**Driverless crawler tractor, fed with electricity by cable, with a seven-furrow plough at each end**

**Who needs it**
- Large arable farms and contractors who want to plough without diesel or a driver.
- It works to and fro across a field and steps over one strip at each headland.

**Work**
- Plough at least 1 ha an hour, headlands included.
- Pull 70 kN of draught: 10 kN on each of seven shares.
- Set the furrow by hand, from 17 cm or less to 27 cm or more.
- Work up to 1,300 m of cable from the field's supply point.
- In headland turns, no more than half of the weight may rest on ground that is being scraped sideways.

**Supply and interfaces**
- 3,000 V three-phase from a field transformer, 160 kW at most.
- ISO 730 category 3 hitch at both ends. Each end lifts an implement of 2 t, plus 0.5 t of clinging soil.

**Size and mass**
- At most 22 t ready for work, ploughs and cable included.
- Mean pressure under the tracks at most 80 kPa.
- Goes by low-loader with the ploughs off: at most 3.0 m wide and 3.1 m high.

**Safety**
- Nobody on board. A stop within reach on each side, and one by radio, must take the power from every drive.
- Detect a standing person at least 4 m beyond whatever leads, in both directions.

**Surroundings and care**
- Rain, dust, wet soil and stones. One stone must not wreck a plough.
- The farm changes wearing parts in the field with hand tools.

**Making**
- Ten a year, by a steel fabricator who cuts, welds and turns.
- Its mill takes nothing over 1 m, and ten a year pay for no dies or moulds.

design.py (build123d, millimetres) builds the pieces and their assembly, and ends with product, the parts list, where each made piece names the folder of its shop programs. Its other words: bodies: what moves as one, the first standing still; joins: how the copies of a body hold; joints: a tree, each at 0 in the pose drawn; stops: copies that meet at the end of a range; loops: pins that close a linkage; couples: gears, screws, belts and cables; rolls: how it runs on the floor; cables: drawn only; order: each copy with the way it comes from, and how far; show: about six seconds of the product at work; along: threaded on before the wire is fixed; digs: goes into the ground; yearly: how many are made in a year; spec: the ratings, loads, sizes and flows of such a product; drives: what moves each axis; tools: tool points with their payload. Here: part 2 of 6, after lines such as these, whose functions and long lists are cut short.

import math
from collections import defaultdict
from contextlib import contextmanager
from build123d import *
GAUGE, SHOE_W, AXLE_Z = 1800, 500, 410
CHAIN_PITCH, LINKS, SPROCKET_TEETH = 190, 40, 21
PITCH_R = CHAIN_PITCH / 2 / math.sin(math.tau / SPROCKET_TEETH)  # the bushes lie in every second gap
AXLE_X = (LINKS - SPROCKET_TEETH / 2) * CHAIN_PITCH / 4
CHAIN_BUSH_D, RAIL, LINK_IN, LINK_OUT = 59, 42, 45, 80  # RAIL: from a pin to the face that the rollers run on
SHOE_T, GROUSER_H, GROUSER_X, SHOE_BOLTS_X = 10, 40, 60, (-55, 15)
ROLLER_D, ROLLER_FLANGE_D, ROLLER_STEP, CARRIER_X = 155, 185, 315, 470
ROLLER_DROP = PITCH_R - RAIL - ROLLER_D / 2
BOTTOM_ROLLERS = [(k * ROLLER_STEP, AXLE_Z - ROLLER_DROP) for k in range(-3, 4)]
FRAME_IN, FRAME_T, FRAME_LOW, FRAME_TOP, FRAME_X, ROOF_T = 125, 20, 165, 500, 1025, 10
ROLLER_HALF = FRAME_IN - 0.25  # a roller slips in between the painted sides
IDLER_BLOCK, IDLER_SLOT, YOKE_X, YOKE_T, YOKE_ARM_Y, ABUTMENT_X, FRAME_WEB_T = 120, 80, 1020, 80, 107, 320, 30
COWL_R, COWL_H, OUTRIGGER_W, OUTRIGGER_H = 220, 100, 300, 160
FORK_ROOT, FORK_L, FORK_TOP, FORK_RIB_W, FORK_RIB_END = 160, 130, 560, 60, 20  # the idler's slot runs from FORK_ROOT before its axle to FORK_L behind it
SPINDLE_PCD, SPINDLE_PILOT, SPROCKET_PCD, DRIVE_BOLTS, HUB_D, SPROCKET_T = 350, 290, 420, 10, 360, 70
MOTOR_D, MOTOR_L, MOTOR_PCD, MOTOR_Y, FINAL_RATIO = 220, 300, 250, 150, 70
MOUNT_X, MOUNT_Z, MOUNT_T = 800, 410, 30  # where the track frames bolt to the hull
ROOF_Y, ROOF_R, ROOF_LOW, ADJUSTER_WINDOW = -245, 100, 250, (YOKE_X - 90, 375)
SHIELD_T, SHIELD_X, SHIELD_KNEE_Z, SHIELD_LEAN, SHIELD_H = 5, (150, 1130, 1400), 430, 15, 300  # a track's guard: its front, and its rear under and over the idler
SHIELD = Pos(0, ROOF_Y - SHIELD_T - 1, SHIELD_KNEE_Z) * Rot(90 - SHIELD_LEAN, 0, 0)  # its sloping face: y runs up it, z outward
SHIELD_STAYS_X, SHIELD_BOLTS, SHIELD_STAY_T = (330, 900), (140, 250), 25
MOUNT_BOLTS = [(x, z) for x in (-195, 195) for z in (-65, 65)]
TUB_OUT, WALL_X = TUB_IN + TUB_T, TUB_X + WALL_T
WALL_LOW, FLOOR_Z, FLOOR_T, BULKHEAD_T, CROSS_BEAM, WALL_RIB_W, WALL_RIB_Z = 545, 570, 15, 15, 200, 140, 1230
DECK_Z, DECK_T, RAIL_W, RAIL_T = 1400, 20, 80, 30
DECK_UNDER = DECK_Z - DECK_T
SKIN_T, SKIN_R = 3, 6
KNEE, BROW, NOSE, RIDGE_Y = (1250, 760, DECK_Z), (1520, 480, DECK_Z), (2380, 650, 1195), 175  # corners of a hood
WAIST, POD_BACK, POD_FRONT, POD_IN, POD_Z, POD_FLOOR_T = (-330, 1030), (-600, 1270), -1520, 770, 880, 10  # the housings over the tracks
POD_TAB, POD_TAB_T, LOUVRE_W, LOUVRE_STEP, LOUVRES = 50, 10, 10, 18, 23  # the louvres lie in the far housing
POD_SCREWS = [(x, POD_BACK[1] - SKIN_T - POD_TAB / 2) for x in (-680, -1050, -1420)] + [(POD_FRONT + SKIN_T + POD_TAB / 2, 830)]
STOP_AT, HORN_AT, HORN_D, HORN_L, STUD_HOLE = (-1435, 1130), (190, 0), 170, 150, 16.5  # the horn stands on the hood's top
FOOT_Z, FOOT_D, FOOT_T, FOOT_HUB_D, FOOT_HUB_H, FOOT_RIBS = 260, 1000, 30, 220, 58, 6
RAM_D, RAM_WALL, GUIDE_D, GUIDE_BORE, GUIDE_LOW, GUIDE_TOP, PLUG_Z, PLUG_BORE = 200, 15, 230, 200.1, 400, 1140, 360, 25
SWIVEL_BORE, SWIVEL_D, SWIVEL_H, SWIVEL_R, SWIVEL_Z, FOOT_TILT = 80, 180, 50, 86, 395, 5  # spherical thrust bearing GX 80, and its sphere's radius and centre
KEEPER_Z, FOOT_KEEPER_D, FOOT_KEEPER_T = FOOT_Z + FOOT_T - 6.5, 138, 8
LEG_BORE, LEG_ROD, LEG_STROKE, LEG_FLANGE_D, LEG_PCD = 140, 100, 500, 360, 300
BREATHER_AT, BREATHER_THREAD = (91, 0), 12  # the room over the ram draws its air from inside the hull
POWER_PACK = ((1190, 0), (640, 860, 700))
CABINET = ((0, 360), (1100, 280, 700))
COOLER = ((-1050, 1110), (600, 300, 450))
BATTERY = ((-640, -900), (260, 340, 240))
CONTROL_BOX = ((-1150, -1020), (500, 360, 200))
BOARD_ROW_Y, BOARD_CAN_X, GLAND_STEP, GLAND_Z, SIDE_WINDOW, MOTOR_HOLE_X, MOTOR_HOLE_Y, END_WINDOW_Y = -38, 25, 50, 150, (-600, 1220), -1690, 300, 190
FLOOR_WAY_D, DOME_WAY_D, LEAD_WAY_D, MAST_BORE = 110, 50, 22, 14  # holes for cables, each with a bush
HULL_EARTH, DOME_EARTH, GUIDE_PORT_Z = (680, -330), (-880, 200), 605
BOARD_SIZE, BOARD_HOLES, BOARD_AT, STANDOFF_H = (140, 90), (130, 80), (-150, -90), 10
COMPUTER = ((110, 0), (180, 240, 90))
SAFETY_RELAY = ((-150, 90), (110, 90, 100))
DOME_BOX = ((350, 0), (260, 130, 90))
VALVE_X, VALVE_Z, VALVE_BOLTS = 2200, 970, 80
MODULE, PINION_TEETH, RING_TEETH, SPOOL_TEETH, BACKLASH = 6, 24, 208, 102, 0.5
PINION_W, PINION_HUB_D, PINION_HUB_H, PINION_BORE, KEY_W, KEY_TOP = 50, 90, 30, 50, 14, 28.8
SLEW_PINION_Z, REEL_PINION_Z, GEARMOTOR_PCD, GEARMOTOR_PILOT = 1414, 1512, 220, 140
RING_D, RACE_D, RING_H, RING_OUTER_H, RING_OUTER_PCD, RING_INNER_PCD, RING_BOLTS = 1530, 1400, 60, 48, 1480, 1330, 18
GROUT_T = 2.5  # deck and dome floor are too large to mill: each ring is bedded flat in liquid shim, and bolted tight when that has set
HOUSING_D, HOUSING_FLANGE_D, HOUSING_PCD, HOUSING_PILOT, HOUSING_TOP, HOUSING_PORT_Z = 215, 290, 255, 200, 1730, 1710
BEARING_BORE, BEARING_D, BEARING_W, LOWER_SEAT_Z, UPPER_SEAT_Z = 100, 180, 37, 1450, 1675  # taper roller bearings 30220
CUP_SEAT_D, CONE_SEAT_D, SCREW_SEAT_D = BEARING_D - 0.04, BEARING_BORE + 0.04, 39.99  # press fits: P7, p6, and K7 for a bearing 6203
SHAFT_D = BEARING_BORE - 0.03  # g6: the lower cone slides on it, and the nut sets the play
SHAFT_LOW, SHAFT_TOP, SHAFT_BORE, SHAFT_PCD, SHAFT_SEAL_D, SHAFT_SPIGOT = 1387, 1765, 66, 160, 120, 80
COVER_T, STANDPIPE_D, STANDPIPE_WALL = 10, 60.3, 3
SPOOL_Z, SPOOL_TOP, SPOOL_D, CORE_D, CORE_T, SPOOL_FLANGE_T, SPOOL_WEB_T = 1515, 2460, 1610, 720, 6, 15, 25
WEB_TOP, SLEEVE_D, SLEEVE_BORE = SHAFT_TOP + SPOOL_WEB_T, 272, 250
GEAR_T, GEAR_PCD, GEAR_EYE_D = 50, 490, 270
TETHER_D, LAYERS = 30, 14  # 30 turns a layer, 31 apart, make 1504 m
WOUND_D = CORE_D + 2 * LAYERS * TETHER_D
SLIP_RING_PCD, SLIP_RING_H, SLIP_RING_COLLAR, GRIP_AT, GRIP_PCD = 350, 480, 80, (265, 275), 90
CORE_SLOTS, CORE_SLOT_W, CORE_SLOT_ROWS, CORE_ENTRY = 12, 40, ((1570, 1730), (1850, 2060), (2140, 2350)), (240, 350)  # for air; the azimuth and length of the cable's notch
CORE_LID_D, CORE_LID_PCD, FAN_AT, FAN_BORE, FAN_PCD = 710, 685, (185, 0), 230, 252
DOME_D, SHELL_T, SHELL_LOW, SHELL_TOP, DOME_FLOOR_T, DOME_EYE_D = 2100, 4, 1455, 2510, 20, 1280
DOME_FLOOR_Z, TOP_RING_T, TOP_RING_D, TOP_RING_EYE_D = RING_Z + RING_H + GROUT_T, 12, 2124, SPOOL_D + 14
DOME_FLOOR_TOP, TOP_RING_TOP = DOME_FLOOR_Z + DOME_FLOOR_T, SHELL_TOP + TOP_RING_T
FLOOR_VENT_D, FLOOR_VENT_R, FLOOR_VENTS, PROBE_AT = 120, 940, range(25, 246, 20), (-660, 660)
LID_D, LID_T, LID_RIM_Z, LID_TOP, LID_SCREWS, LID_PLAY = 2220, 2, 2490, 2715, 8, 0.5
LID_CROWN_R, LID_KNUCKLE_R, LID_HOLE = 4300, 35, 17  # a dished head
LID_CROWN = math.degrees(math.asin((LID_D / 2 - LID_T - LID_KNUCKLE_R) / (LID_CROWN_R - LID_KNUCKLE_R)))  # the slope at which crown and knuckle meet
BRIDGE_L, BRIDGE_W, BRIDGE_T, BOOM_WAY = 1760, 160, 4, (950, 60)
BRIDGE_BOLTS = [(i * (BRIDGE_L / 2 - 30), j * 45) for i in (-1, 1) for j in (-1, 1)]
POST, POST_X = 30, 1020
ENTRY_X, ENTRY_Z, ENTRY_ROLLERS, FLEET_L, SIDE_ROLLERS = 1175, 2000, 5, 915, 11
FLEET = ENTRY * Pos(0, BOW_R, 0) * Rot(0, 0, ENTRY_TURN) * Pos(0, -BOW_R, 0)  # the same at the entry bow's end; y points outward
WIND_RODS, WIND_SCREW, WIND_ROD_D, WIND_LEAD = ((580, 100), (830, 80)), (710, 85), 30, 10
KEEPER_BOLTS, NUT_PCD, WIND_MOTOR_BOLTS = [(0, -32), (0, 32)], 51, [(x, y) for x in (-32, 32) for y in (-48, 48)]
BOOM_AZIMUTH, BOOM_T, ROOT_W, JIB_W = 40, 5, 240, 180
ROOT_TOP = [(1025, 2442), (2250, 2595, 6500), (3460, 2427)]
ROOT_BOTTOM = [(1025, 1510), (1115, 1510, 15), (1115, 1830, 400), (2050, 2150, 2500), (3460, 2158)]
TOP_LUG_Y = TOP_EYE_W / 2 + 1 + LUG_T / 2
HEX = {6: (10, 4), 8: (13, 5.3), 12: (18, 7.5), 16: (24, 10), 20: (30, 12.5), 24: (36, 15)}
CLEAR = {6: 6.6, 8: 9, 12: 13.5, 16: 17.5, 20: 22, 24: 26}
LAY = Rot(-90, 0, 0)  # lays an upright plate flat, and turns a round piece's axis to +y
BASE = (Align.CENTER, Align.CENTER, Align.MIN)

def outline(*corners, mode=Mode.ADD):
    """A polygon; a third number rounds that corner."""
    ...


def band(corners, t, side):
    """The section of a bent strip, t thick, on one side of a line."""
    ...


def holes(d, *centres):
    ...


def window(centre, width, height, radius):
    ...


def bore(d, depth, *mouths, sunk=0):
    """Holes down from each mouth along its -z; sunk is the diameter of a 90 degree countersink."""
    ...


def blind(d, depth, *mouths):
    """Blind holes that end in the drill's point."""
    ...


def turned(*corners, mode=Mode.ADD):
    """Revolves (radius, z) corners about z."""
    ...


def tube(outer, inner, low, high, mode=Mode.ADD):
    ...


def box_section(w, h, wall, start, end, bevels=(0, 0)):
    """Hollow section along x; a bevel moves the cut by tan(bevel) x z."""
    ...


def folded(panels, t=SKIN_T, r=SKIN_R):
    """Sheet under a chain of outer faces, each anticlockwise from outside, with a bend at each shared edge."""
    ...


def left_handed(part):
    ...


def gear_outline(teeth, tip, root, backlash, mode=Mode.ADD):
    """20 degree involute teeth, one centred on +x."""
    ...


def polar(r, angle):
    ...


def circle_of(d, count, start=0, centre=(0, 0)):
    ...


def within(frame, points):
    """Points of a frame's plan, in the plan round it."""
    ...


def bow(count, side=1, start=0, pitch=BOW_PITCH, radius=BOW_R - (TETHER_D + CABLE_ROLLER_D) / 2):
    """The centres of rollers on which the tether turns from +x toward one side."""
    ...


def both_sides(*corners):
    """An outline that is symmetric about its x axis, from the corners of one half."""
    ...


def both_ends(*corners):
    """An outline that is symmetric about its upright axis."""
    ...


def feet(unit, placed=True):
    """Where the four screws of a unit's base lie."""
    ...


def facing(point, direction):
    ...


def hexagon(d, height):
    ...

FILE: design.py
def make_pod_floor():
    with BuildPart() as floor:
        with BuildSketch(Plane.XZ):
            outline((WAIST[0] - 20, TUB_OUT), (WAIST[0] - 20, WAIST[1] - 40), (WAIST[0] - 5, WAIST[1]), (POD_BACK[0] - 3, POD_BACK[1] + 3), (POD_FRONT - 3, POD_BACK[1] + 3), (POD_FRONT - 3, POD_IN), (20 - KNEE[0], POD_IN), (20 - KNEE[0], TUB_OUT))
            holes(8, *[(x, abs(y)) for unit in (COOLER, BATTERY, CONTROL_BOX) for x, y in feet(unit)])
        extrude(amount=POD_FLOOR_T / 2, both=True)
    return floor.part


def make_pod_wall():
    r = SKIN_R + SKIN_T
    with BuildPart() as wall:
        with BuildSketch(Plane.XZ):
            band([(WAIST[0] - 8, WAIST[1] + 2), (*POD_BACK, r), (POD_FRONT, POD_BACK[1], r), (POD_FRONT, POD_IN)], SKIN_T, Side.LEFT)
        extrude(amount=(DECK_Z - SKIN_T - POD_Z) / 2, both=True)
    return wall.part


def make_cooler_wall():
    """The fan draws air in through the side, and blows it out through the front."""
    (x, _), (length, _, _) = COOLER
    side, front = Pos(x, 0, POD_BACK[1]), Pos(POD_FRONT, 0, (POD_IN + POD_BACK[1]) / 2) * Rot(0, -90, 0)
    with BuildPart() as wall:
        add(make_pod_wall())
        for face, span in ((side, length), (front, POD_BACK[1] - POD_IN - 40)):
            with BuildSketch(Plane(face)) as louvres:
                with Locations((0, 25)), GridLocations(span / 2, LOUVRE_STEP, 2, LOUVRES):
                    RectangleRounded(span / 2 - 30, LOUVRE_W, 3)
            extrude(louvres.sketch, amount=-SKIN_T, mode=Mode.SUBTRACT)
    return wall.part


def make_pod_back():
    with BuildPart() as back:
        with BuildSketch(Plane.XZ):
            outline((TUB_OUT, POD_Z), (WAIST[1] + 10, POD_Z), (WAIST[1] + 10, DECK_UNDER - 2), (TUB_OUT, DECK_UNDER - 2))
        extrude(amount=POD_FLOOR_T / 2, both=True)
    return back.part


def make_pod_tab():
    with BuildPart() as tab:
        with BuildSketch():
            Rectangle(POD_TAB, POD_TAB)
            holes(8, (0, 0))
        extrude(amount=-POD_TAB_T)
    return tab.part


def make_pod_lid():
    with BuildPart() as lid:
        with BuildSketch(Plane.XZ):
            outline((WAIST[0] - 4, WAIST[1]), (*POD_BACK, 10), (POD_FRONT, POD_BACK[1], 10), (POD_FRONT, KNEE[1] + 3), (POD_BACK[0] - 1, KNEE[1] + 3))
            holes(CLEAR[8], *POD_SCREWS)
            holes(22.3, STOP_AT)  # 22 mm panel hole
        extrude(amount=SKIN_T / 2, both=True)
    return lid.part


def make_stop_button():
    with BuildPart() as button:
        turned((0, 39), (20, 39, 9), (20, 20), (9, 20), (9, 11), (14.75, 11), (14.75, 0), (11, 0), (11, -13), (0, -13))
        with Locations((0, 0, -47)):
            Box(15, 15, 34, align=BASE)  # two NC contacts
    return button.part


def make_stop_nut():
    with BuildPart() as nut:
        tube(29, 22, -6, 0)
    return nut.part


def make_horn():
    """Its cowl sits flat on the hood, and its lead runs down through the stud."""
    r, half = HORN_D / 2, HORN_L / 2
    mouth = Pos(half, 0, r) * Rot(0, 90, 0)
    with BuildPart() as horn:
        with BuildSketch(Plane.XZ):
            outline((half - 25, 0), (half - 25, HORN_D), (-half, HORN_D), (-half - 30, 0))
        extrude(amount=r - 5, both=True)
        with Locations(mouth):
            with Locations((0, 0, -30)):
                Cylinder(r - 1, 30, align=BASE)
            with Locations((0, 0, -80)):
                Cone(25, r - 8, 80, align=BASE, mode=Mode.SUBTRACT)
        with BuildSketch(Plane.XY.offset(HORN_D)):  # rain cap
            RectangleRounded(HORN_L + 20, HORN_D + 10, 15)
        extrude(amount=6)
        Cylinder(8, 16, rotation=(180, 0, 0), align=BASE)
    return horn.part


def make_blanking_plug():
    r = STUD_HOLE / 2 - 0.1
    with BuildPart() as plug:
        turned((0, 2), (r + 3, 2), (r + 3, 0), (r, 0), (r, -SKIN_T - 0.3), (r + 0.5, -SKIN_T - 0.3), (r - 0.5, -SKIN_T - 4), (r - 1.5, -SKIN_T - 4), (r - 1.5, 0), (0, 0))
    return plug.part


# ================================================================ centre leg

def make_leg_guide():
    with BuildPart() as guide:
        tube(GUIDE_D, GUIDE_BORE, GUIDE_LOW, GUIDE_TOP)  # honed tube
        bore(6, RAM_WALL + 1, facing((GUIDE_D / 2, 0, GUIDE_PORT_Z), (1, 0, 0)))  # grease
    return guide.part


def make_guide_flange():
    with BuildPart() as flange:
        with BuildSketch():
            Circle(LEG_FLANGE_D / 2)
            holes(GUIDE_D + 0.2, (0, 0))
            holes(20, *circle_of(LEG_PCD, 6))
        extrude(amount=-25)
    return flange.part


def make_guide_gusset():
    with BuildPart() as gusset:
        with BuildSketch(Plane.XZ):
            outline((GUIDE_D / 2, FLOOR_Z + 20), (GUIDE_D / 2 + 20, FLOOR_Z), (520, FLOOR_Z), (520, FLOOR_Z + 20), (GUIDE_D / 2 + 120, FLOOR_Z + 90), (GUIDE_D / 2 + 20, 950), (GUIDE_D / 2, 950))
        extrude(amount=10, both=True)
    return gusset.part


def make_leg_barrel():
    gland = GUIDE_TOP - LEG_STROKE - 70
    with BuildPart() as barrel:
        turned((0, GUIDE_TOP + 30), (LEG_FLANGE_D / 2, GUIDE_TOP + 30), (LEG_FLANGE_D / 2, GUIDE_TOP), (82, GUIDE_TOP), (82, gland - 85), (LEG_ROD / 2 + 0.05, gland - 85),
               (LEG_ROD / 2 + 0.05, gland), (LEG_BORE / 2, gland), (LEG_BORE / 2, GUIDE_TOP), (0, GUIDE_TOP))
        bore(CLEAR[20], 30, *[Pos(x, y, GUIDE_TOP + 30) for x, y in circle_of(LEG_PCD, 6)])
        bore(BREATHER_THREAD, 30, Pos(*BREATHER_AT, GUIDE_TOP + 30))
    return barrel.part


def make_breather():
    with BuildPart() as breather:
        hexagon(BREATHER_THREAD, 5)
        turned((0, -8), (BREATHER_THREAD / 2, -8), (BREATHER_THREAD / 2, 5), (7.5, 5), (6, 17, 2), (0, 17))  # its cone is porous
        bore(8, 22, Pos(0, 0, -8) * Rot(180, 0, 0))
    return breather.part


def make_leg_rod():
    with BuildPart() as rod:
        turned((0, GUIDE_TOP), (LEG_BORE / 2 - 0.05, GUIDE_TOP), (LEG_BORE / 2 - 0.05, GUIDE_TOP - 70), (LEG_ROD / 2, GUIDE_TOP - 70), (LEG_ROD / 2, GUIDE_LOW), (12, GUIDE_LOW), (12, GUIDE_LOW + 50), (0, GUIDE_LOW + 50))
    return rod.part


def make_leg_ram():
    with BuildPart() as ram:
        tube(RAM_D - 0.4, RAM_D - 2 * RAM_WALL, GUIDE_LOW - 10, GUIDE_TOP - 5)
    return ram.part


def make_ram_plug():
    r, pilot, rim = SWIVEL_BORE / 2 - 0.02, RAM_D / 2 - RAM_WALL - 0.25, GUIDE_LOW - 10
    with BuildPart() as plug:
        turned((PLUG_BORE / 2, KEEPER_Z), (r - 1, KEEPER_Z), (r, KEEPER_Z + 1), (r, PLUG_Z), (RAM_D / 2 - 1, PLUG_Z), (RAM_D / 2 - 1, rim), (pilot, rim), (pilot, GUIDE_LOW - 1), (pilot - 1, GUIDE_LOW), (PLUG_BORE / 2, GUIDE_LOW))
    return plug.part


def make_swivel_ball():
    with BuildPart() as washer:
        tube(2 * SWIVEL_R, SWIVEL_BORE, PLUG_Z - SWIVEL_H, PLUG_Z)
        with Locations((0, 0, SWIVEL_Z)):
            Sphere(SWIVEL_R, mode=Mode.INTERSECT)
    return washer.part


def make_swivel_cup():
    with BuildPart() as washer:
        tube(SWIVEL_D, 110, PLUG_Z - SWIVEL_H, PLUG_Z - 12)
        with Locations((0, 0, SWIVEL_Z)):
            Sphere(SWIVEL_R + 0.05, mode=Mode.SUBTRACT)
    return washer.part


def make_foot_keeper():
    """The foot hangs on it while it is off the ground, and tilts until it meets it."""
    with BuildPart() as keeper:
        with BuildSketch():
            Circle(FOOT_KEEPER_D / 2)
            holes(CLEAR[24], (0, 0))
        extrude(amount=-FOOT_KEEPER_T)
    return keeper.part


def make_foot_hub():
    r, seat = SWIVEL_D / 2 - 0.02, PLUG_Z - SWIVEL_H - FOOT_Z - FOOT_T
    with BuildPart() as hub:
        turned((55, 0), (FOOT_HUB_D / 2, 0), (FOOT_HUB_D / 2, FOOT_HUB_H), (r + 1, FOOT_HUB_H), (r, FOOT_HUB_H - 1), (r, seat), (55, seat))
    return hub.part


def make_foot_plate():
    with BuildPart() as plate:
        tube(FOOT_D, 170, 0, FOOT_T)
    return plate.part


def make_foot_rib():
    with BuildPart() as rib:
        with BuildSketch(Plane.XZ):
            outline((FOOT_HUB_D / 2, 12), (FOOT_HUB_D / 2 + 12, 0), (FOOT_D / 2 - 30, 0), (FOOT_D / 2 - 30, 12), (FOOT_HUB_D / 2, FOOT_HUB_H - 8))
        extrude(amount=10, both=True)
    return rib.part


# ================================================================ track units; +y is inboard

def idler_fork(top):
    """The rear end of a frame's side, with the slot that the idler slides in."""
    x, root, half = AXLE_X + FORK_L, AXLE_X - FORK_ROOT, IDLER_SLOT / 2
    return [(FRAME_X + 90, FRAME_LOW, 60), (x, AXLE_Z - 130, 30), (x, AXLE_Z - half), (root, AXLE_Z - half, 30), (root, AXLE_Z + half, 30), (x, AXLE_Z + half), (x, FORK_TOP, 30), (FRAME_X + 150, FORK_TOP), (FRAME_X + 70, top)]


def make_frame_outer_side():
    with BuildPart() as side:
        with BuildSketch(Plane.XZ):
            outline(*idler_fork(FRAME_TOP), (-FRAME_X - 10, FRAME_TOP), (-FRAME_X - 10, FRAME_LOW, 40))
            window(ADJUSTER_WINDOW, 120, 80, 30)  # a grease gun reaches the adjuster
            holes(CLEAR[24], *BOTTOM_ROLLERS)
        extrude(amount=FRAME_T / 2, both=True)
    return side.part


def make_frame_inner_side():
    centre, r, top = (-AXLE_X, AXLE_Z), COWL_R + 8, FRAME_TOP + ROOF_T
    with BuildPart() as side:
        with BuildSketch(Plane.XZ):
            outline(*idler_fork(top), (600 - AXLE_X, top), (-AXLE_X - r, AXLE_Z + 285, r - 5), (-AXLE_X - r, AXLE_Z - r, r - 5), (-FRAME_X, FRAME_LOW))
            holes(CLEAR[24], *BOTTOM_ROLLERS)
            holes(SPINDLE_PILOT, centre)
            holes(CLEAR[20], *circle_of(SPINDLE_PCD, DRIVE_BOLTS, 0, centre))
        extrude(amount=FRAME_T / 2, both=True)
    return side.part


def make_fork_rib():
    """One along each prong of the idler's fork keeps it from spreading when the track is dragged sideways"""
    start, end = MOUNT_X - OUTRIGGER_W / 2, AXLE_X + FORK_L - 30
    with BuildPart() as rib:
        with BuildSketch(Plane.XZ):
            outline((start, 0), (end, 0), (end, FORK_RIB_END, 10), (AXLE_X - FORK_ROOT, FORK_RIB_W, 100), (MOUNT_X, FORK_RIB_W, 100), (start, FORK_RIB_END, 10))
        extrude(amount=FRAME_T / 2, both=True)
    return rib.part


def make_drive_cowl():
    """Rolled round the final drive: it takes the chain's pull, which lies beside the frame's side, to the outrigger."""
    reach, root = AXLE_X - MOUNT_X - OUTRIGGER_W / 2, OUTRIGGER_H / 2 - 20
    lean = math.asin(COWL_R / math.hypot(reach, root)) - math.atan2(root, reach)
    with BuildPart() as cowl:
        with BuildSketch(Plane.XZ):
            band(both_sides((reach, root), (-COWL_R, root + (reach + COWL_R) * math.tan(lean), COWL_R - 5)), FRAME_T, Side.LEFT)
        extrude(amount=COWL_H / 2, both=True)
    return cowl.part


def make_frame_roof():
    """Closes the frame, and sheds soil outward over the rollers. It fits either side, so it has the adjuster's window at both ends."""
    top, (x, z) = FRAME_TOP + ROOF_T, ADJUSTER_WINDOW
    with BuildPart() as roof:
        with BuildSketch(Plane.XZ):
            band([(FRAME_IN, top), (ROOF_Y, top, ROOF_R), (ROOF_Y, ROOF_LOW)], ROOF_T, Side.LEFT)
        extrude(amount=FRAME_X, both=True)
        fillet(roof.edges().filter_by(Axis.X).group_by(Axis.Z)[0], top - ROOF_R - ROOF_LOW - 10)
        with BuildSketch(Plane.YZ.offset(ROOF_Y)), Locations((-x, z), (x, z)):
            SlotOverall(60, 40)
        extrude(amount=ROOF_T, mode=Mode.SUBTRACT)
    return roof.part


def make_left_track_guard():
    """Keeps the soil that the top run drops off the carrier roller and the idler's slides."""
    (front, heel, nose), y, foot = SHIELD_X, SHIELD.position.Y, 30
    on_slope = lambda x, up: tuple((SHIELD * Pos(x, up, 0)).position)
    knee = [on_slope(front, 0), on_slope(heel, 0)]
    with BuildPart() as guard:
        folded([[(front, y, ROOF_LOW), (heel, y, ROOF_LOW), *reversed(knee)], [*knee, on_slope(heel, foot), on_slope(front, foot)]], SHIELD_T, 2 * SHIELD_T)
        with BuildSketch(Plane(SHIELD)):
            outline((front, foot), (heel, foot), (heel, 225, 220), (nose, SHIELD_H - 30), (nose, SHIELD_H), (front + 130, SHIELD_H, 60), (front, 90, 150))
            holes(CLEAR[12], *[(x, up) for x in SHIELD_STAYS_X for up in SHIELD_BOLTS])
        extrude(amount=-SHIELD_T)
        with BuildSketch(Plane.XZ.offset(-y)), Locations(ADJUSTER_WINDOW):
            SlotOverall(60, 40)
        extrude(amount=-SHIELD_T, mode=Mode.SUBTRACT)
    return guard.part


def make_right_track_guard():
    return left_handed(make_left_track_guard())


def make_guard_stay():
    top, inner = FRAME_TOP + ROOF_T, -LINK_OUT - 15
    seat = lambda up: ALONG_Y.inverse() * SHIELD * Pos(0, up, -SHIELD_T)
    low, high = ((seat(up).position.X, seat(up).position.Z) for up in (SHIELD_BOLTS[0] - 25, SHIELD_BOLTS[1] + 25))
    with BuildPart() as stay:
        with BuildSketch(Plane.XZ):
            outline((inner, top), (inner - 35, high[1], 15), high, low, (ROOF_Y + ROOF_R - 30, top + 5), (ROOF_Y + ROOF_R, top))
        extrude(amount=SHIELD_STAY_T / 2, both=True)
        blind(12, 26, *map(seat, SHIELD_BOLTS))
    return stay.part


def make_frame_web():
    with BuildPart() as web:
        with BuildSketch(Plane.XZ):
            outline(*both_ends((FRAME_IN, 320), (FRAME_IN, FRAME_TOP)))
            holes(52, (0, AXLE_Z))
        extrude(amount=FRAME_WEB_T / 2, both=True)
    return web.part


def make_carrier_ear():
    with BuildPart() as ear:
        with BuildSketch(Plane.XZ):
            outline(*both_ends((90, FRAME_TOP + ROOF_T), (35, AXLE_Z + ROLLER_DROP + 40, 25)))
            holes(CLEAR[24], (0, AXLE_Z + ROLLER_DROP))
        extrude(amount=6, both=True)
    return ear.part


def make_outrigger():
    with BuildPart() as outrigger:
        box_section(OUTRIGGER_W, OUTRIGGER_H, 12, 0, GAUGE / 2 - FRAME_IN - FRAME_T - TUB_OUT - MOUNT_T)
    return outrigger.part


def make_mount_flange():
    with BuildPart() as flange:
        with BuildSketch(Plane.XZ):
            RectangleRounded(470, 210, 20)
            holes(24, *MOUNT_BOLTS)
        extrude(amount=MOUNT_T / 2, both=True)
    return flange.part


def make_roller_shaft():
    with BuildPart() as shaft:
        turned(*both_sides((0, 85), (12, 85), (12, ROLLER_HALF), (45, ROLLER_HALF), (45, 106), (30, 106)))
    return shaft.part


def make_roller_shell():
    with BuildPart() as shell:
        turned(*both_sides((30.05, 105.9), (ROLLER_FLANGE_D / 2 - 8, 105.9), (ROLLER_FLANGE_D / 2, 95), (ROLLER_FLANGE_D / 2, 88), (ROLLER_D / 2, LINK_OUT + 3), (ROLLER_D / 2, 35), (55, 25)))
    return shell.part


def make_idler_axle():
    with BuildPart() as axle:
        Cylinder(40, 2 * FRAME_IN - 1)
        for side in (-1, 1):
            with Locations((0, 0, side * (YOKE_ARM_Y + 0.25))):
                Box(IDLER_BLOCK, 130, 2 * (FRAME_IN - 0.5 - YOKE_ARM_Y))
            with Locations((0, 0, side * (FRAME_IN + FRAME_T / 2 - 0.5))):
                Box(IDLER_BLOCK, IDLER_SLOT - 0.8, FRAME_T + 1)  # slides in the frame's slot
        bore(CLEAR[16], IDLER_BLOCK, *[facing((IDLER_BLOCK / 2, 0, side * YOKE_ARM_Y), (1, 0, 0)) for side in (-1, 1)])
    return axle.part


def make_idler_wheel():
    tread = PITCH_R * math.cos(math.tau / SPROCKET_TEETH) - RAIL - 0.1
    with BuildPart() as wheel:
        turned(*both_sides((40.05, 89.6), (75, 89.6), (85, 30, 15), (tread - 30, 30, 15), (tread - 25, 84), (tread, 84), (tread, LINK_IN - 3), (PITCH_R - CHAIN_BUSH_D / 2 - 0.1, LINK_IN - 9)))
    return wheel.part


def make_idler_yoke():
    end = AXLE_X - IDLER_BLOCK / 2
    with BuildPart() as yoke:
        with BuildSketch():
            outline(*both_sides((YOKE_X, FRAME_IN - 3, 15), (end, FRAME_IN - 3), (end, 92), (YOKE_X + YOKE_T, 92, 20)))
        extrude(amount=30, both=True)
        blind(16, 42, *[facing((end, side * YOKE_ARM_Y, 0), (1, 0, 0)) for side in (-1, 1)])
        blind(30, 40, facing((YOKE_X, 0, 0), (-1, 0, 0)))
    return yoke.part


def make_track_adjuster():
    """Grease cylinder inside a preloaded recoil spring."""
    length = YOKE_X - ABUTMENT_X
    with BuildPart() as adjuster:
        turned((0, -FRAME_WEB_T), (25, -FRAME_WEB_T), (25, 0), (85, 0), (85, 25), (52, 25), (52, 505), (85, 505), (85, 530), (45, 530), (45, 620), (30, 620), (30, length), (14.9, length), (14.9, length + 35), (0, length + 35))
        tube(166, 100, 25, 505)
    return adjuster.part


def chain_pin(k):
    """Side view of the k-th pin, counted from the front of the sprocket, under it and round the idler."""
    wrap, k = SPROCKET_TEETH / 4, k % LINKS
    if k >= LINKS / 2:
        return -chain_pin(k - LINKS / 2)
    beyond = k - wrap / 2
    if 0 < beyond < LINKS / 2 - wrap:
        return Vector(beyond * CHAIN_PITCH - AXLE_X, -PITCH_R)
    if beyond <= 0:
        return Vector(-AXLE_X, 0) + Vector(polar(PITCH_R, 180 + 180 * k / wrap))
    return Vector(AXLE_X, 0) + Vector(polar(PITCH_R, 180 * (k - LINKS / 2) / wrap))


def make_track():
    pins = [chain_pin(k) for k in range(LINKS)]
    links = [Pos((a + b) / 2) * Rot(0, 0, math.degrees(math.atan2((b - a).Y, (b - a).X))) for a, b in zip(pins, pins[1:] + pins[:1])]
    tip, half = PITCH_R - AXLE_Z, CHAIN_PITCH / 2
    sole, seat = tip + GROUSER_H, tip + GROUSER_H + SHOE_T
    grouser = [(GROUSER_X - 16, sole), (GROUSER_X - 7, tip), (GROUSER_X + 7, tip), (GROUSER_X + 16, sole)]
    heads = [Rot(90, 0, 0) * link * Pos(x, sole, side * (LINK_IN + LINK_OUT) / 2) * Rot(90, 0, 0) for link in links for x in SHOE_BOLTS_X for side in (-1, 1)]
    with BuildPart() as track:
        with BuildSketch(Plane.XZ):  # single-grouser shoes
            with Locations(*links):
                outline((half - 4, seat), (4 - half, seat), (4 - half, sole), *grouser, (half - 4, sole))
        extrude(amount=SHOE_W / 2, both=True)
        with BuildSketch(*heads):  # four bolts hold each
            RegularPolygon(HEX[20][0] / 2, 6, major_radius=False)
        extrude(amount=HEX[20][1])
        with BuildSketch(Plane.XZ.offset(LINK_IN), Plane.XZ.offset(-LINK_OUT)):  # two strands of links
            with Locations(*links):
                outline(*both_ends((half - 35, seat - 1), (half + 8, -25), (half + 8, RAIL - 8), (half - 14, RAIL)))
        extrude(amount=LINK_OUT - LINK_IN)
        with BuildSketch(Plane.XZ):  # bushes
            with Locations(*pins):
                Circle(CHAIN_BUSH_D / 2)
        extrude(amount=LINK_IN + 5, both=True)
    return track.part


def make_sprocket():
    with BuildPart() as sprocket:
        with BuildSketch():
            Circle(PITCH_R + 12)
            with PolarLocations(PITCH_R, SPROCKET_TEETH, 180):
                Circle(CHAIN_BUSH_D / 2 + 0.1, mode=Mode.SUBTRACT)
                outline(*both_sides((-14, 26), (20, 44)), mode=Mode.SUBTRACT)
            holes(HUB_D + 0.2, (0, 0))
            holes(CLEAR[20], *circle_of(SPROCKET_PCD, DRIVE_BOLTS))
        extrude(amount=SPROCKET_T / 2, both=True)
        tube(530, 0, -SPROCKET_T / 2, 5, mode=Mode.SUBTRACT)
    return sprocket.part


def make_drive_spindle():
    with BuildPart() as spindle:
        turned((20, MOTOR_Y - 6), (90, MOTOR_Y - 6), (90, MOTOR_Y), (SPINDLE_PILOT / 2 - 0.2, MOTOR_Y), (SPINDLE_PILOT / 2 - 0.2, FRAME_IN), (200, FRAME_IN), (200, 90), (110, 90), (110, 0), (125, 0), (125, -30), (20, -30))
        bore(20, 35, *[Pos(x, y, FRAME_IN) for x, y in circle_of(SPINDLE_PCD, DRIVE_BOLTS)])
        bore(12, 25, *[Pos(x, y, MOTOR_Y) for x, y in circle_of(MOTOR_PCD, 4, 45)])
    return spindle.part


def make_drive_hub():
    seat = SPROCKET_T / 2
    with BuildPart() as hub:
        turned((0, -215), (HUB_D / 2 - 30, -215), (HUB_D / 2, -190), (HUB_D / 2, seat), (235, seat), (235, seat + 30), (195, seat + 30), (195, 89.9), (110.05, 89.9), (110.05, 0.1), (150, 0.1), (150, -150), (30, -150), (30, -175), (0, -175))
        bore(20, 30, *[Pos(x, y, seat + 30) for x, y in circle_of(SPROCKET_PCD, DRIVE_BOLTS)])
    return hub.part


def spline(play=0):  # ISO 14, 6 x 26 x 30
    with BuildSketch() as section:
        with PolarLocations(0, 3):
            Rectangle(40, 6 + play)
        Circle(15 + play / 2, mode=Mode.INTERSECT)
        Circle(13 + play / 2)
    return section.sketch


def make_drive_sun_shaft():
    with BuildPart() as shaft:
        turned((0, -174.5), (29.9, -174.5), (29.9, -30.1), (19.95, -30.1), (19.95, MOTOR_Y - 8), (0, MOTOR_Y - 8))
        extrude(Pos(0, 0, MOTOR_Y - 8) * spline(0.06), amount=-52, mode=Mode.SUBTRACT)
    return shaft.part


def make_track_motor():
    with BuildPart() as stator:
        turned((20.05, -6), (89.9, -6), (89.9, 0), (140, 0), (140, 15), (MOTOR_D / 2, 15), (MOTOR_D / 2, MOTOR_L), (20.05, MOTOR_L), (20.05, MOTOR_L - 25), (71, MOTOR_L - 25), (71, 25), (20.05, 25))
        with BuildSketch(Plane.XY.offset(15)):
            Rectangle(300, 300)
            Rectangle(300, MOTOR_D, mode=Mode.SUBTRACT)
        extrude(amount=-15, mode=Mode.SUBTRACT)
        bore(CLEAR[12], 15, *[Pos(x, y, 15) for x, y in circle_of(MOTOR_PCD, 4, 45)])
        bore(8, 20, *[Pos(x, y, MOTOR_L) for x, y in circle_of(180, 3)])
    return stator.part


def make_track_rotor():
    with BuildPart() as rotor:
        extrude(Pos(0, 0, -7.9) * spline(), amount=-50)
        turned((0, -7.9), (20, -7.9), (20, 25.1), (70, 25.1), (70, MOTOR_L - 25.1), (20, MOTOR_L - 25.1), (20, MOTOR_L + 60), (0, MOTOR_L + 60))
    return rotor.part


def make_track_brake():
    with BuildPart() as brake:
        turned((20.05, 0), (102, 0), (102, 12), (78, 12), (78, 70), (45, 70), (45, 95), (0, 95), (0, 62), (20.05, 62))
        bore(CLEAR[8], 12, *[Pos(x, y, 12) for x, y in circle_of(180, 3)])
    return brake.part


# ================================================================ power units and controls

def footed(unit, screw):
    """The base of a unit, with a lip at each end for its screws."""
    length, width, _ = unit[1]
    Box(length + 70, width, 6, align=BASE)
    bore(CLEAR[screw], 6, *[Pos(x, y, 6) for x, y in feet(unit, False)])


def make_power_pack():
    length, width, height = POWER_PACK[1]
    with BuildPart() as pack:
        footed(POWER_PACK, 12)
        Box(length, width, height - 320, align=BASE)  # tank
        with Locations(Pos(-120, 0, height - 165) * LAY):
            Cylinder(160, 520)  # motor
            with Locations((0, 0, 260)):
                Cylinder(80, 160, align=BASE)  # pump
        with Locations((190, -250, height - 320)):
            Cylinder(60, 220, align=BASE)  # return filter
        with Locations((200, 100, height - 320)):
            Box(160, 300, 140, align=BASE)  # manifold, with the leg's valve
    return pack.part


def make_unit(unit, screw, fins=0):
    """A cased unit; fins are the cooling slots along its top."""
    length, width, height = unit[1]
    with BuildPart() as case:
        Box(length, width, height, align=BASE)
        fillet(case.edges().filter_by(Axis.Z), height / 30)
        footed(unit, screw)
        if fins:
            with Locations((0, 0, height)), GridLocations(length / (fins + 1), 0, fins, 1):
                Box(length / fins / 2.5, 0.7 * width, 16, mode=Mode.SUBTRACT)
    return case.part


def make_cabinet(side, fins):
    """Its modules lie behind a lift-off cover, which comes out through the hull's hatch."""
    with BuildPart() as cabinet:
        add(make_unit(CABINET, 12, fins))
        with Locations((120, side * CABINET[1][1] / 2, 490)):
            Box(800, 20, 390)
    return cabinet.part


def make_cooler():
    length, width, height = COOLER[1]
    with BuildPart() as cooler:
        footed(COOLER, 8)
        with Locations((0, width / 2 - 60, 0)):
            Box(length, 120, height, align=BASE)  # core
        with Locations(Pos(0, width / 2 - 120, height / 2) * Rot(90, 0, 0)):
            Cylinder(200, 70, align=BASE)  # fan cowl
            Cylinder(60, 130, align=BASE)
        with Locations((length / 2 - 45, -30, 0)):
            Cylinder(45, height - 40, align=BASE)  # pump, under its header tank
    return cooler.part


def make_control_box():
    length, width, height = CONTROL_BOX[1]
    with BuildPart() as box:
        Box(length, width, height, align=BASE)
        footed(CONTROL_BOX, 8)
        with Locations((0, 0, 12)):
            Box(length - 6, width - 6, height, align=BASE, mode=Mode.SUBTRACT)  # its mounting plate lies at z = 12
        with GridLocations(length - 30, width - 30, 2, 2):
            with Locations((0, 0, height - 20)):
                Box(26, 26, 20, align=BASE)
        bore(6, 20, *[Pos(x, y, height) for x, y in lid_screws()])
        bore(6, 10, *[Pos(x, y, 12) for unit in (COMPUTER, SAFETY_RELAY) for x, y in feet(unit)[::3]])
        bore(3, 10, *[Pos(x, y, 12) for x, y in board_screws()])
        glands = [facing((k * GLAND_STEP, width / 2, GLAND_Z), (0, 1, 0)) for k in range(-4, 5)]
        with Locations(*glands):
            Cylinder(20, 12, align=BASE)
        bore(30, 17, *[gland * Pos(0, 0, 12) for gland in glands])
    return box.part


def lid_screws():
    return [(i * (CONTROL_BOX[1][0] / 2 - 15), j * (CONTROL_BOX[1][1] / 2 - 15)) for i in (-1, 1) for j in (-1, 1)]


def board_screws(placed=True):
    return [(BOARD_AT[0] * placed + i * BOARD_HOLES[0] / 2, BOARD_AT[1] * placed + j * BOARD_HOLES[1] / 2) for i in (-1, 0, 1) for j in (-1, 1)]


def make_control_box_lid():
    with BuildPart() as lid:
        Box(*CONTROL_BOX[1][:2], 4, align=BASE)
        bore(CLEAR[6], 4, *[Pos(x, y, 4) for x, y in lid_screws()])
    return lid.part


def make_interface_board():
    with BuildPart() as board:
        with BuildSketch():
            Rectangle(*BOARD_SIZE)
            holes(3.2, *board_screws(False))
        extrude(amount=1.6)
    return board.part


def make_valve_block():
    with BuildPart() as block:
        Box(240, 220, 15, align=BASE)
        Box(240, 120, 110, align=BASE)
        with Locations(*[Pos(x, 0, 70) * LAY for x in (-96, 0, 96)]):
            Cylinder(22, 220)  # solenoids
        bore(CLEAR[8], 15, *[Pos(i * TOP_LUG_Y, j * VALVE_BOLTS, 15) for i in (-1, 1) for j in (-1, 1)])
    return block.part


# ================================================================ slewing ring, spool and their drives

def raceway(play):
    """Four-point raceway, from its lower end upward."""
    r = RACE_D / 2 + play
    return [(r, 18), (r + 11, 29), (r, 40)]


def make_slewing_outer_ring():
    with BuildPart() as ring:
        turned((RACE_D / 2 + 0.1, 0), *raceway(0.1), (RACE_D / 2 + 0.1, RING_OUTER_H), (RING_D / 2, RING_OUTER_H), (RING_D / 2, 0))
        bore(CLEAR[16], RING_OUTER_H, *[Pos(x, y, RING_OUTER_H) for x, y in circle_of(RING_OUTER_PCD, RING_BOLTS)])
    return ring.part


def make_slewing_inner_ring():
    pitch = MODULE * RING_TEETH / 2
    with BuildPart() as ring:
        turned((pitch - 20, 10), (RACE_D / 2, 10), *raceway(0), (RACE_D / 2, RING_H), (pitch - 20, RING_H))
        with BuildSketch():
            gear_outline(RING_TEETH, pitch + 1.25 * MODULE, pitch - 0.85 * MODULE, -BACKLASH)
        extrude(amount=RING_H, mode=Mode.SUBTRACT)
        bore(16, 35, *[Pos(x, y, RING_H) for x, y in circle_of(RING_INNER_PCD, RING_BOLTS)])
    return ring.part


def grout(outer, inner, pcd):
    with BuildPart() as bed:
        with BuildSketch():
            Circle(outer / 2)
            holes(inner, (0, 0))
            holes(CLEAR[16], *circle_of(pcd, RING_BOLTS))
        extrude(amount=GROUT_T)
    return bed.part


def make_deck_grout():
    return grout(RING_D, RACE_D + 10, RING_OUTER_PCD)


def make_floor_grout():
    return grout(RACE_D, DOME_EYE_D, RING_INNER_PCD)


def make_pinion():
    pitch = MODULE * PINION_TEETH / 2
    with BuildPart() as pinion:
        with BuildSketch():
            gear_outline(PINION_TEETH, pitch + MODULE, pitch - 1.25 * MODULE, BACKLASH)
        extrude(amount=PINION_W)
        Cylinder(PINION_HUB_D / 2, PINION_W + PINION_HUB_H, align=BASE)
        with BuildSketch():
            Circle(PINION_BORE / 2)
            Rectangle(KEY_TOP, KEY_W, align=(Align.MIN, Align.CENTER))  # DIN 6885 keyway
        extrude(amount=PINION_W + PINION_HUB_H, mode=Mode.SUBTRACT)
        bore(8, PINION_HUB_D / 2 - KEY_TOP, facing((PINION_HUB_D / 2, 0, PINION_W + PINION_HUB_H / 2), (1, 0, 0)))
    return pinion.part

def make_gear_motor(length):
    """Planetary gearbox, motor, brake and encoder, hanging from its flange at z = 0."""
    with BuildPart() as case:
        pilot = GEARMOTOR_PILOT / 2 - 0.2
        turned((35.05, DECK_T), (pilot, DECK_T), (pilot, 0), (128, 0), (128, -18), (90, -18), (90, -190), (70, -200), (70, -225), (98, -235), (98, 130 - length), (85, 130 - length), (85, 45 - length),
               (35, 40 - length), (35, -length), (0, -length), (0, -100.1), (45, -100.1), (45, -79.9), (35.05, -79.9))
        with Locations((0, -110, -330)):
            Box(100, 60, 110)  # terminal box
        bore(CLEAR[12], 18, *[Pos(x, y, 0) for x, y in circle_of(GEARMOTOR_PCD, 4, 45)])
    return case.part


def make_output_shaft(shoulder_z):
    shoulder, length = shoulder_z - DECK_UNDER, PINION_W + PINION_HUB_H
    with BuildPart() as shaft:
        turned((0, -100), (44.9, -100), (44.9, -80), (35, -80), (35, shoulder), (PINION_BORE / 2 - 0.03, shoulder), (PINION_BORE / 2 - 0.03, shoulder + length - 1), (PINION_BORE / 2 - 1, shoulder + length), (0, shoulder + length))
        with Locations((0, 0, shoulder + 5)):
            Box(KEY_TOP - 0.1, KEY_W - 0.08, length - 10, align=(Align.MIN, Align.CENTER, Align.MIN))  # its key
    return shaft.part


def make_bearing_housing():
    r, low, flange = CUP_SEAT_D / 2, DECK_Z - 15, DECK_Z + 25
    with BuildPart() as housing:
        turned((r + 1, low), (HOUSING_PILOT / 2 - 1.2, low), (HOUSING_PILOT / 2 - 0.2, low + 1), (HOUSING_PILOT / 2 - 0.2, DECK_Z), (HOUSING_FLANGE_D / 2, DECK_Z), (HOUSING_FLANGE_D / 2, flange),
               (HOUSING_D / 2, flange, 3), (HOUSING_D / 2, HOUSING_TOP), (r + 1, HOUSING_TOP), (r, HOUSING_TOP - 1), (r, UPPER_SEAT_Z), (r - 7, UPPER_SEAT_Z), (r - 7, LOWER_SEAT_Z), (r, LOWER_SEAT_Z), (r, low + 1))
        bore(CLEAR[16], 25, *[Pos(x, y, flange) for x, y in circle_of(HOUSING_PCD, 6, 30)])
        bore(6, HOUSING_D / 2 - r + 1, facing((HOUSING_D / 2, 0, HOUSING_PORT_Z), (1, 0, 0)))  # grease, between the seal and the upper bearing
    return housing.part


def make_bearing_cover():
    """Bedded in sealant under the deck; with the standpipe it is a well that keeps the grease in."""
    with BuildPart() as cover:
        with BuildSketch():
            Circle(HOUSING_FLANGE_D / 2)
            holes(STANDPIPE_D + 0.2, (0, 0))
            holes(CLEAR[12], *circle_of(HOUSING_PCD, 6))
            holes(CLEAR[16], *circle_of(HOUSING_PCD, 6, 30))  # room for the tips of the housing's bolts
        extrude(amount=-COVER_T)
    return cover.part


def make_standpipe():
    """Holds the slip ring's stack still, and takes its leads and the dome's through the spool's shaft."""
    with BuildPart() as pipe:
        tube(STANDPIPE_D, STANDPIPE_D - 2 * STANDPIPE_WALL, DECK_UNDER - COVER_T, WEB_TOP + SLIP_RING_COLLAR - 5)
    return pipe.part


def make_bearing_cup():
    with BuildPart() as cup:
        turned((74.4, 0), (BEARING_D / 2, 0, 2.5), (BEARING_D / 2, 29), (82.7, 29))
    return cup.part


def make_bearing_cone():
    with BuildPart() as cone:
        turned((BEARING_BORE / 2, 3), (60, 3), (60, 5), (75.75, 5), (82.6, 29), (66, 33), (66, BEARING_W), (BEARING_BORE / 2, BEARING_W, 3))
    return cone.part


def make_spool_shaft():
    r, seat, shoulder, spigot = SHAFT_D / 2, CONE_SEAT_D / 2, UPPER_SEAT_Z + BEARING_W, SHAFT_SPIGOT / 2 - 0.2
    with BuildPart() as shaft:
        turned((SHAFT_BORE / 2, SHAFT_LOW), (r - 2, SHAFT_LOW), (r, SHAFT_LOW + 2), (r, UPPER_SEAT_Z), (seat, UPPER_SEAT_Z + 2), (seat, shoulder), (SHAFT_SEAL_D / 2 - 1, shoulder), (SHAFT_SEAL_D / 2, shoulder + 2),
               (SHAFT_SEAL_D / 2, SHAFT_TOP - 25, 3), (100, SHAFT_TOP - 25), (100, SHAFT_TOP), (spigot, SHAFT_TOP), (spigot, SHAFT_TOP + 17), (spigot - 3, SHAFT_TOP + 20), (SHAFT_BORE / 2, SHAFT_TOP + 20))
        bore(16, 25, *[Pos(x, y, SHAFT_TOP) for x, y in circle_of(SHAFT_PCD, 6)])
    return shaft.part


def make_lock_nut():  # KM20
    with BuildPart() as nut:
        tube(130, BEARING_BORE, -18, 0)
        with PolarLocations(65, 4):
            Box(8, 10, 40, mode=Mode.SUBTRACT)
    return nut.part


GRIP_SEAT = Pos(GRIP_AT[0], 0, GRIP_AT[1]) * LAY  # on the slip ring's terminal box


def make_slip_ring_case():
    """Turns with the spool. It stands on legs, between which a key reaches the stack's set screw."""
    low, top = SLIP_RING_COLLAR, SLIP_RING_H
    with BuildPart() as case:
        tube(390, 270, 0, 10)
        with PolarLocations(145, 4, 67.5):
            Box(18, 40, low, align=BASE)
        turned((60.05, low), (155, low), (155, top), (60.05, top), (60.05, top - 10), (147, top - 10), (147, low + 10), (60.05, low + 10))
        with Locations((-124.05, 0, (low + top) / 2)):
            Box(48, 40, top - low - 40)  # brush holders
        with BuildSketch(Plane.XZ) as section:
            outline((150, 150), (326, 150), (326, 400), (150, 400))
        revolve(section.sketch, Axis((0, 0, 0), (0, 0, -1)), 45)  # terminal box
        bore(CLEAR[12], 10, *[Pos(x, y, 10) for x, y in circle_of(SLIP_RING_PCD, 4, 22.5)])
        bore(8, 20, *[GRIP_SEAT * Pos(x, y, 0) for x, y in circle_of(GRIP_PCD, 2, 90)])
    return case.part


def make_slip_ring_stack():
    """Three phases, earth and pilot, and three small rings for the fan. Its tube leads the dome's cables on past the core's lid."""
    low, top, end, seat, way = SLIP_RING_COLLAR, SLIP_RING_H, SPOOL_TOP + 35 - WEB_TOP, STANDPIPE_D / 2 + 0.15, STANDPIPE_D / 2 - STANDPIPE_WALL
    with BuildPart() as stack:
        turned((seat, 25), (45, 25), (45, low), (60, low), (60, low + 10.1), (70, low + 10.1), (70, top - 10.1), (60, top - 10.1), (60, top), (31, top), (31, end), (way, end), (way, low), (seat, low))
        for z, width in [(low + 30 + 58 * k, 18) for k in range(5)] + [(top - 70 + 15 * k, 8) for k in range(3)]:
            tube(200, 130, z, z + width)
        bore(8, 16, facing((0, 45, 50), (0, 1, 0)))
    return stack.part


def make_spool_gear():
    pitch = MODULE * SPOOL_TEETH / 2
    with BuildPart() as gear:
        with BuildSketch():
            gear_outline(SPOOL_TEETH, pitch + MODULE, pitch - 1.25 * MODULE, BACKLASH)
            holes(GEAR_EYE_D, (0, 0))
            holes(CLEAR[16], *circle_of(GEAR_PCD, 8))
        extrude(amount=-GEAR_T)
    return gear.part


def make_spool_sleeve():
    """Its spigot centres the gear, and the web is bored in line with it."""
    r, low = GEAR_EYE_D / 2 - 0.05, SPOOL_Z - GEAR_T + 5
    with BuildPart() as sleeve:
        turned((SLEEVE_BORE / 2, low), (r - 1, low), (r, low + 1), (r, SPOOL_Z), (SLEEVE_D / 2, SPOOL_Z), (SLEEVE_D / 2, SHAFT_TOP), (SLEEVE_BORE / 2, SHAFT_TOP))
    return sleeve.part


def make_spool_lower_flange():
    with BuildPart() as flange:
        with BuildSketch():
            Circle(SPOOL_D / 2)
            holes(SLEEVE_D + 0.4, (0, 0))
            holes(16, *circle_of(GEAR_PCD, 8))
        extrude(amount=SPOOL_FLANGE_T)
    return flange.part


def make_spool_upper_flange():
    with BuildPart() as flange:
        with BuildSketch():
            Circle(SPOOL_D / 2)
            holes(CORE_LID_PCD - 25, (0, 0))
            holes(6, *circle_of(CORE_LID_PCD, 4, 45))
        extrude(amount=CORE_T)
    return flange.part


def rolled_shell(d, t, low, high):
    """Rolled about z, with its welded seam on -x."""
    with BuildSketch(Plane.XZ.rotated((0, 0, 180.02))) as section:
        outline((d / 2 - t, low), (d / 2, low), (d / 2, high), (d / 2 - t, high))
    revolve(section.sketch, Axis.Z, 359.96)


def shell_window(d, width, low, high, azimuths=(0,)):
    """Openings that are cut square to the plate."""
    half = math.degrees(math.asin(width / d))
    with BuildSketch(*[Plane.XZ.rotated((0, 0, azimuth - half)) for azimuth in azimuths]) as sections:
        outline((d / 2 - 20, low), (d / 2 + 20, low), (d / 2 + 20, high), (d / 2 - 20, high))
    revolve(sections.sketch, Axis.Z, 2 * half, mode=Mode.SUBTRACT)


def make_spool_core():
    azimuth, length = CORE_ENTRY
    with BuildPart() as core:
        rolled_shell(CORE_D, CORE_T, SPOOL_Z + SPOOL_FLANGE_T, SPOOL_TOP)
        for low, high in CORE_SLOT_ROWS:
            shell_window(CORE_D, CORE_SLOT_W, low, high, [(k + 0.5) * 360 / CORE_SLOTS for k in range(CORE_SLOTS)])
        shell_window(CORE_D, length, SPOOL_TOP - TETHER_D - 8, SPOOL_TOP, [azimuth])  # the cable's inner end slants in along the flange
    return core.part


def make_spool_baffle():
    """Runs close inside the top ring, so that the fan doesn't draw in its own warm air."""
    with BuildPart() as baffle:
        rolled_shell(SPOOL_D - 6, SKIN_T, SPOOL_TOP + CORE_T, SHELL_TOP + 4)
    return baffle.part


def make_spool_web():
    with BuildPart() as web:
        with BuildSketch():
            Circle(CORE_D / 2 - CORE_T - 0.1)
            holes(SHAFT_SPIGOT, (0, 0))
            holes(CLEAR[16], *circle_of(SHAFT_PCD, 6))
            holes(12, *circle_of(SLIP_RING_PCD, 4, 22.5))
            holes(110, *circle_of(530, 8))  # air for the lower turns
        extrude(amount=SPOOL_WEB_T)
    return web.part


def make_core_lid():
    with BuildPart() as lid:
        with BuildSketch():
            Circle(CORE_LID_D / 2)
            holes(72, (0, 0))
            holes(FAN_BORE, FAN_AT)
            holes(CLEAR[6], *circle_of(CORE_LID_PCD, 4, 45), *circle_of(FAN_PCD, 4, 45, FAN_AT))
        extrude(amount=SKIN_T)
    return lid.part


def make_spool_fan():
    with BuildPart() as fan:
        turned((FAN_BORE / 2, 0), (135, 0), (135, -12), (FAN_BORE / 2 + 4, -12), (FAN_BORE / 2 + 4, -100), (FAN_BORE / 2, -100))
        tube(100, 0, -95, -10)
        with Locations((0, 0, -90)), PolarLocations(0, 2, 0, 180):
            Box(FAN_BORE + 2, 8, 10)
        bore(6, 12, *[Pos(x, y, 0) for x, y in circle_of(FAN_PCD, 4, 45)])
    return fan.part


def make_tether_grip():
    with BuildPart() as grip:
        turned((TETHER_D / 2, 0), (58, 0), (58, 6), (30, 6), (30, 60), (24, 70), (TETHER_D / 2, 70))
        bore(CLEAR[8], 6, *[Pos(x, y, 6) for x, y in circle_of(GRIP_PCD, 2, 90)])
    return grip.part


def make_wound_cable():
    with BuildPart() as coil:
        tube(WOUND_D, CORE_D, SPOOL_Z + SPOOL_FLANGE_T, SPOOL_TOP - 1)
    return coil.part


# ================================================================ dome; the boom points along +x

SIDE_BOW = bow(SIDE_ROLLERS, -1, FLEET_L)
SCREW_FRAME = FLEET * Pos(*WIND_SCREW) * Rot(0, 0, 90)  # x points outward


def make_dome_floor():
    with BuildPart() as floor:
        with BuildSketch():
            Circle(DOME_D / 2 - SHELL_T - 0.1)
            holes(DOME_EYE_D, (0, 0))
            holes(CLEAR[16], *circle_of(RING_INNER_PCD, RING_BOLTS))
            holes(CLEAR[12], *within(FLEET, WIND_RODS))
            holes(SCREW_SEAT_D, *within(FLEET, [WIND_SCREW]))
            holes(6, *within(SCREW_FRAME, KEEPER_BOLTS))
            holes(CLEAR[8], *within(FLEET, SIDE_BOW))
            holes(FLOOR_VENT_D, *[polar(FLOOR_VENT_R, azimuth) for azimuth in FLOOR_VENTS])
        extrude(amount=DOME_FLOOR_T)
    return floor.part


def make_dome_shell():
    with BuildPart() as shell:
        rolled_shell(DOME_D, SHELL_T, SHELL_LOW, SHELL_TOP)
        shell_window(DOME_D - 2 * SHELL_T, ROOT_W + 0.4, ROOT_BOTTOM[0][1] - 1, ROOT_TOP[0][1] + 5)
    return shell.part


def make_top_ring():
    ear = LID_D / 2 - LID_T - LID_PLAY
    with BuildPart() as ring:
        with BuildSketch():
            Circle(TOP_RING_D / 2)
            with PolarLocations(0, LID_SCREWS, 180 / LID_SCREWS):
                outline(*both_sides((DOME_D / 2, 70), (ear, 25)))  # the lid's rim springs over these ears, and air enters between them
            holes(TOP_RING_EYE_D, (0, 0))
            holes(28, *within(FLEET, [WIND_SCREW]))
            holes(6, *within(SCREW_FRAME, WIND_MOTOR_BOLTS))
            holes(CLEAR[8], *within(FLEET, SIDE_BOW))
            holes(8, *BRIDGE_BOLTS, DOME_EARTH)
            holes(16, PROBE_AT)
            holes(DOME_WAY_D, BOOM_WAY)
        extrude(amount=TOP_RING_T)
        bore(WIND_ROD_D, TOP_RING_T, *[Pos(x, y, TOP_RING_T) for x, y in within(FLEET, WIND_RODS)], sunk=WIND_ROD_D + 2)
        blind(6, 18, *lid_screw_seats(ear, TOP_RING_T / 2))
    return ring.part


def make_cable_bridge():
    """Spans the spool, and holds the upper end of the leads that twist as the dome turns."""
    with BuildPart() as bridge:
        with BuildSketch(Plane.YZ):
            band([(-BRIDGE_W / 2, 45), (-BRIDGE_W / 2, 0, 2 * BRIDGE_T), (BRIDGE_W / 2, 0, 2 * BRIDGE_T), (BRIDGE_W / 2, 45)], BRIDGE_T, Side.LEFT)
        extrude(amount=BRIDGE_L / 2, both=True)
        for d, centres in ((DOME_WAY_D, [(0, 0)]), (CLEAR[8], BRIDGE_BOLTS), (6, feet(DOME_BOX))):
            bore(d, BRIDGE_T, *[Pos(x, y, BRIDGE_T) for x, y in centres])
    return bridge.part


def make_air_probe():
    with BuildPart() as probe:
        turned((0, 45), (20, 45), (20, 0), (8, 0), (8, -14), (3, -14), (3, -300), (0, -300))
    return probe.part


def make_boom_post():
    """Takes the boom's side load past the thin shell to floor and top ring."""
    with BuildPart() as post:
        Box(POST, POST, SHELL_TOP - DOME_FLOOR_TOP, align=BASE)
    return post.part


def lid_screw_seats(r, z):
    return [Rot(0, 0, (k + 0.5) * 360 / LID_SCREWS) * facing((r, 0, z), (1, 0, 0)) for k in range(LID_SCREWS)]


def lid_rim():
    """The inner line of the lid's knuckle and skirt, upside down as it is spun."""
    r, z = polar(LID_CROWN_R - LID_KNUCKLE_R, LID_CROWN - 90)
    with BuildLine() as rim:
        knuckle = CenterArc((r, LID_CROWN_R + z), LID_KNUCKLE_R, LID_CROWN - 90, 90 - LID_CROWN)
        Line(knuckle @ 1, (LID_D / 2 - LID_T, LID_TOP - LID_RIM_Z))
    return rim.line
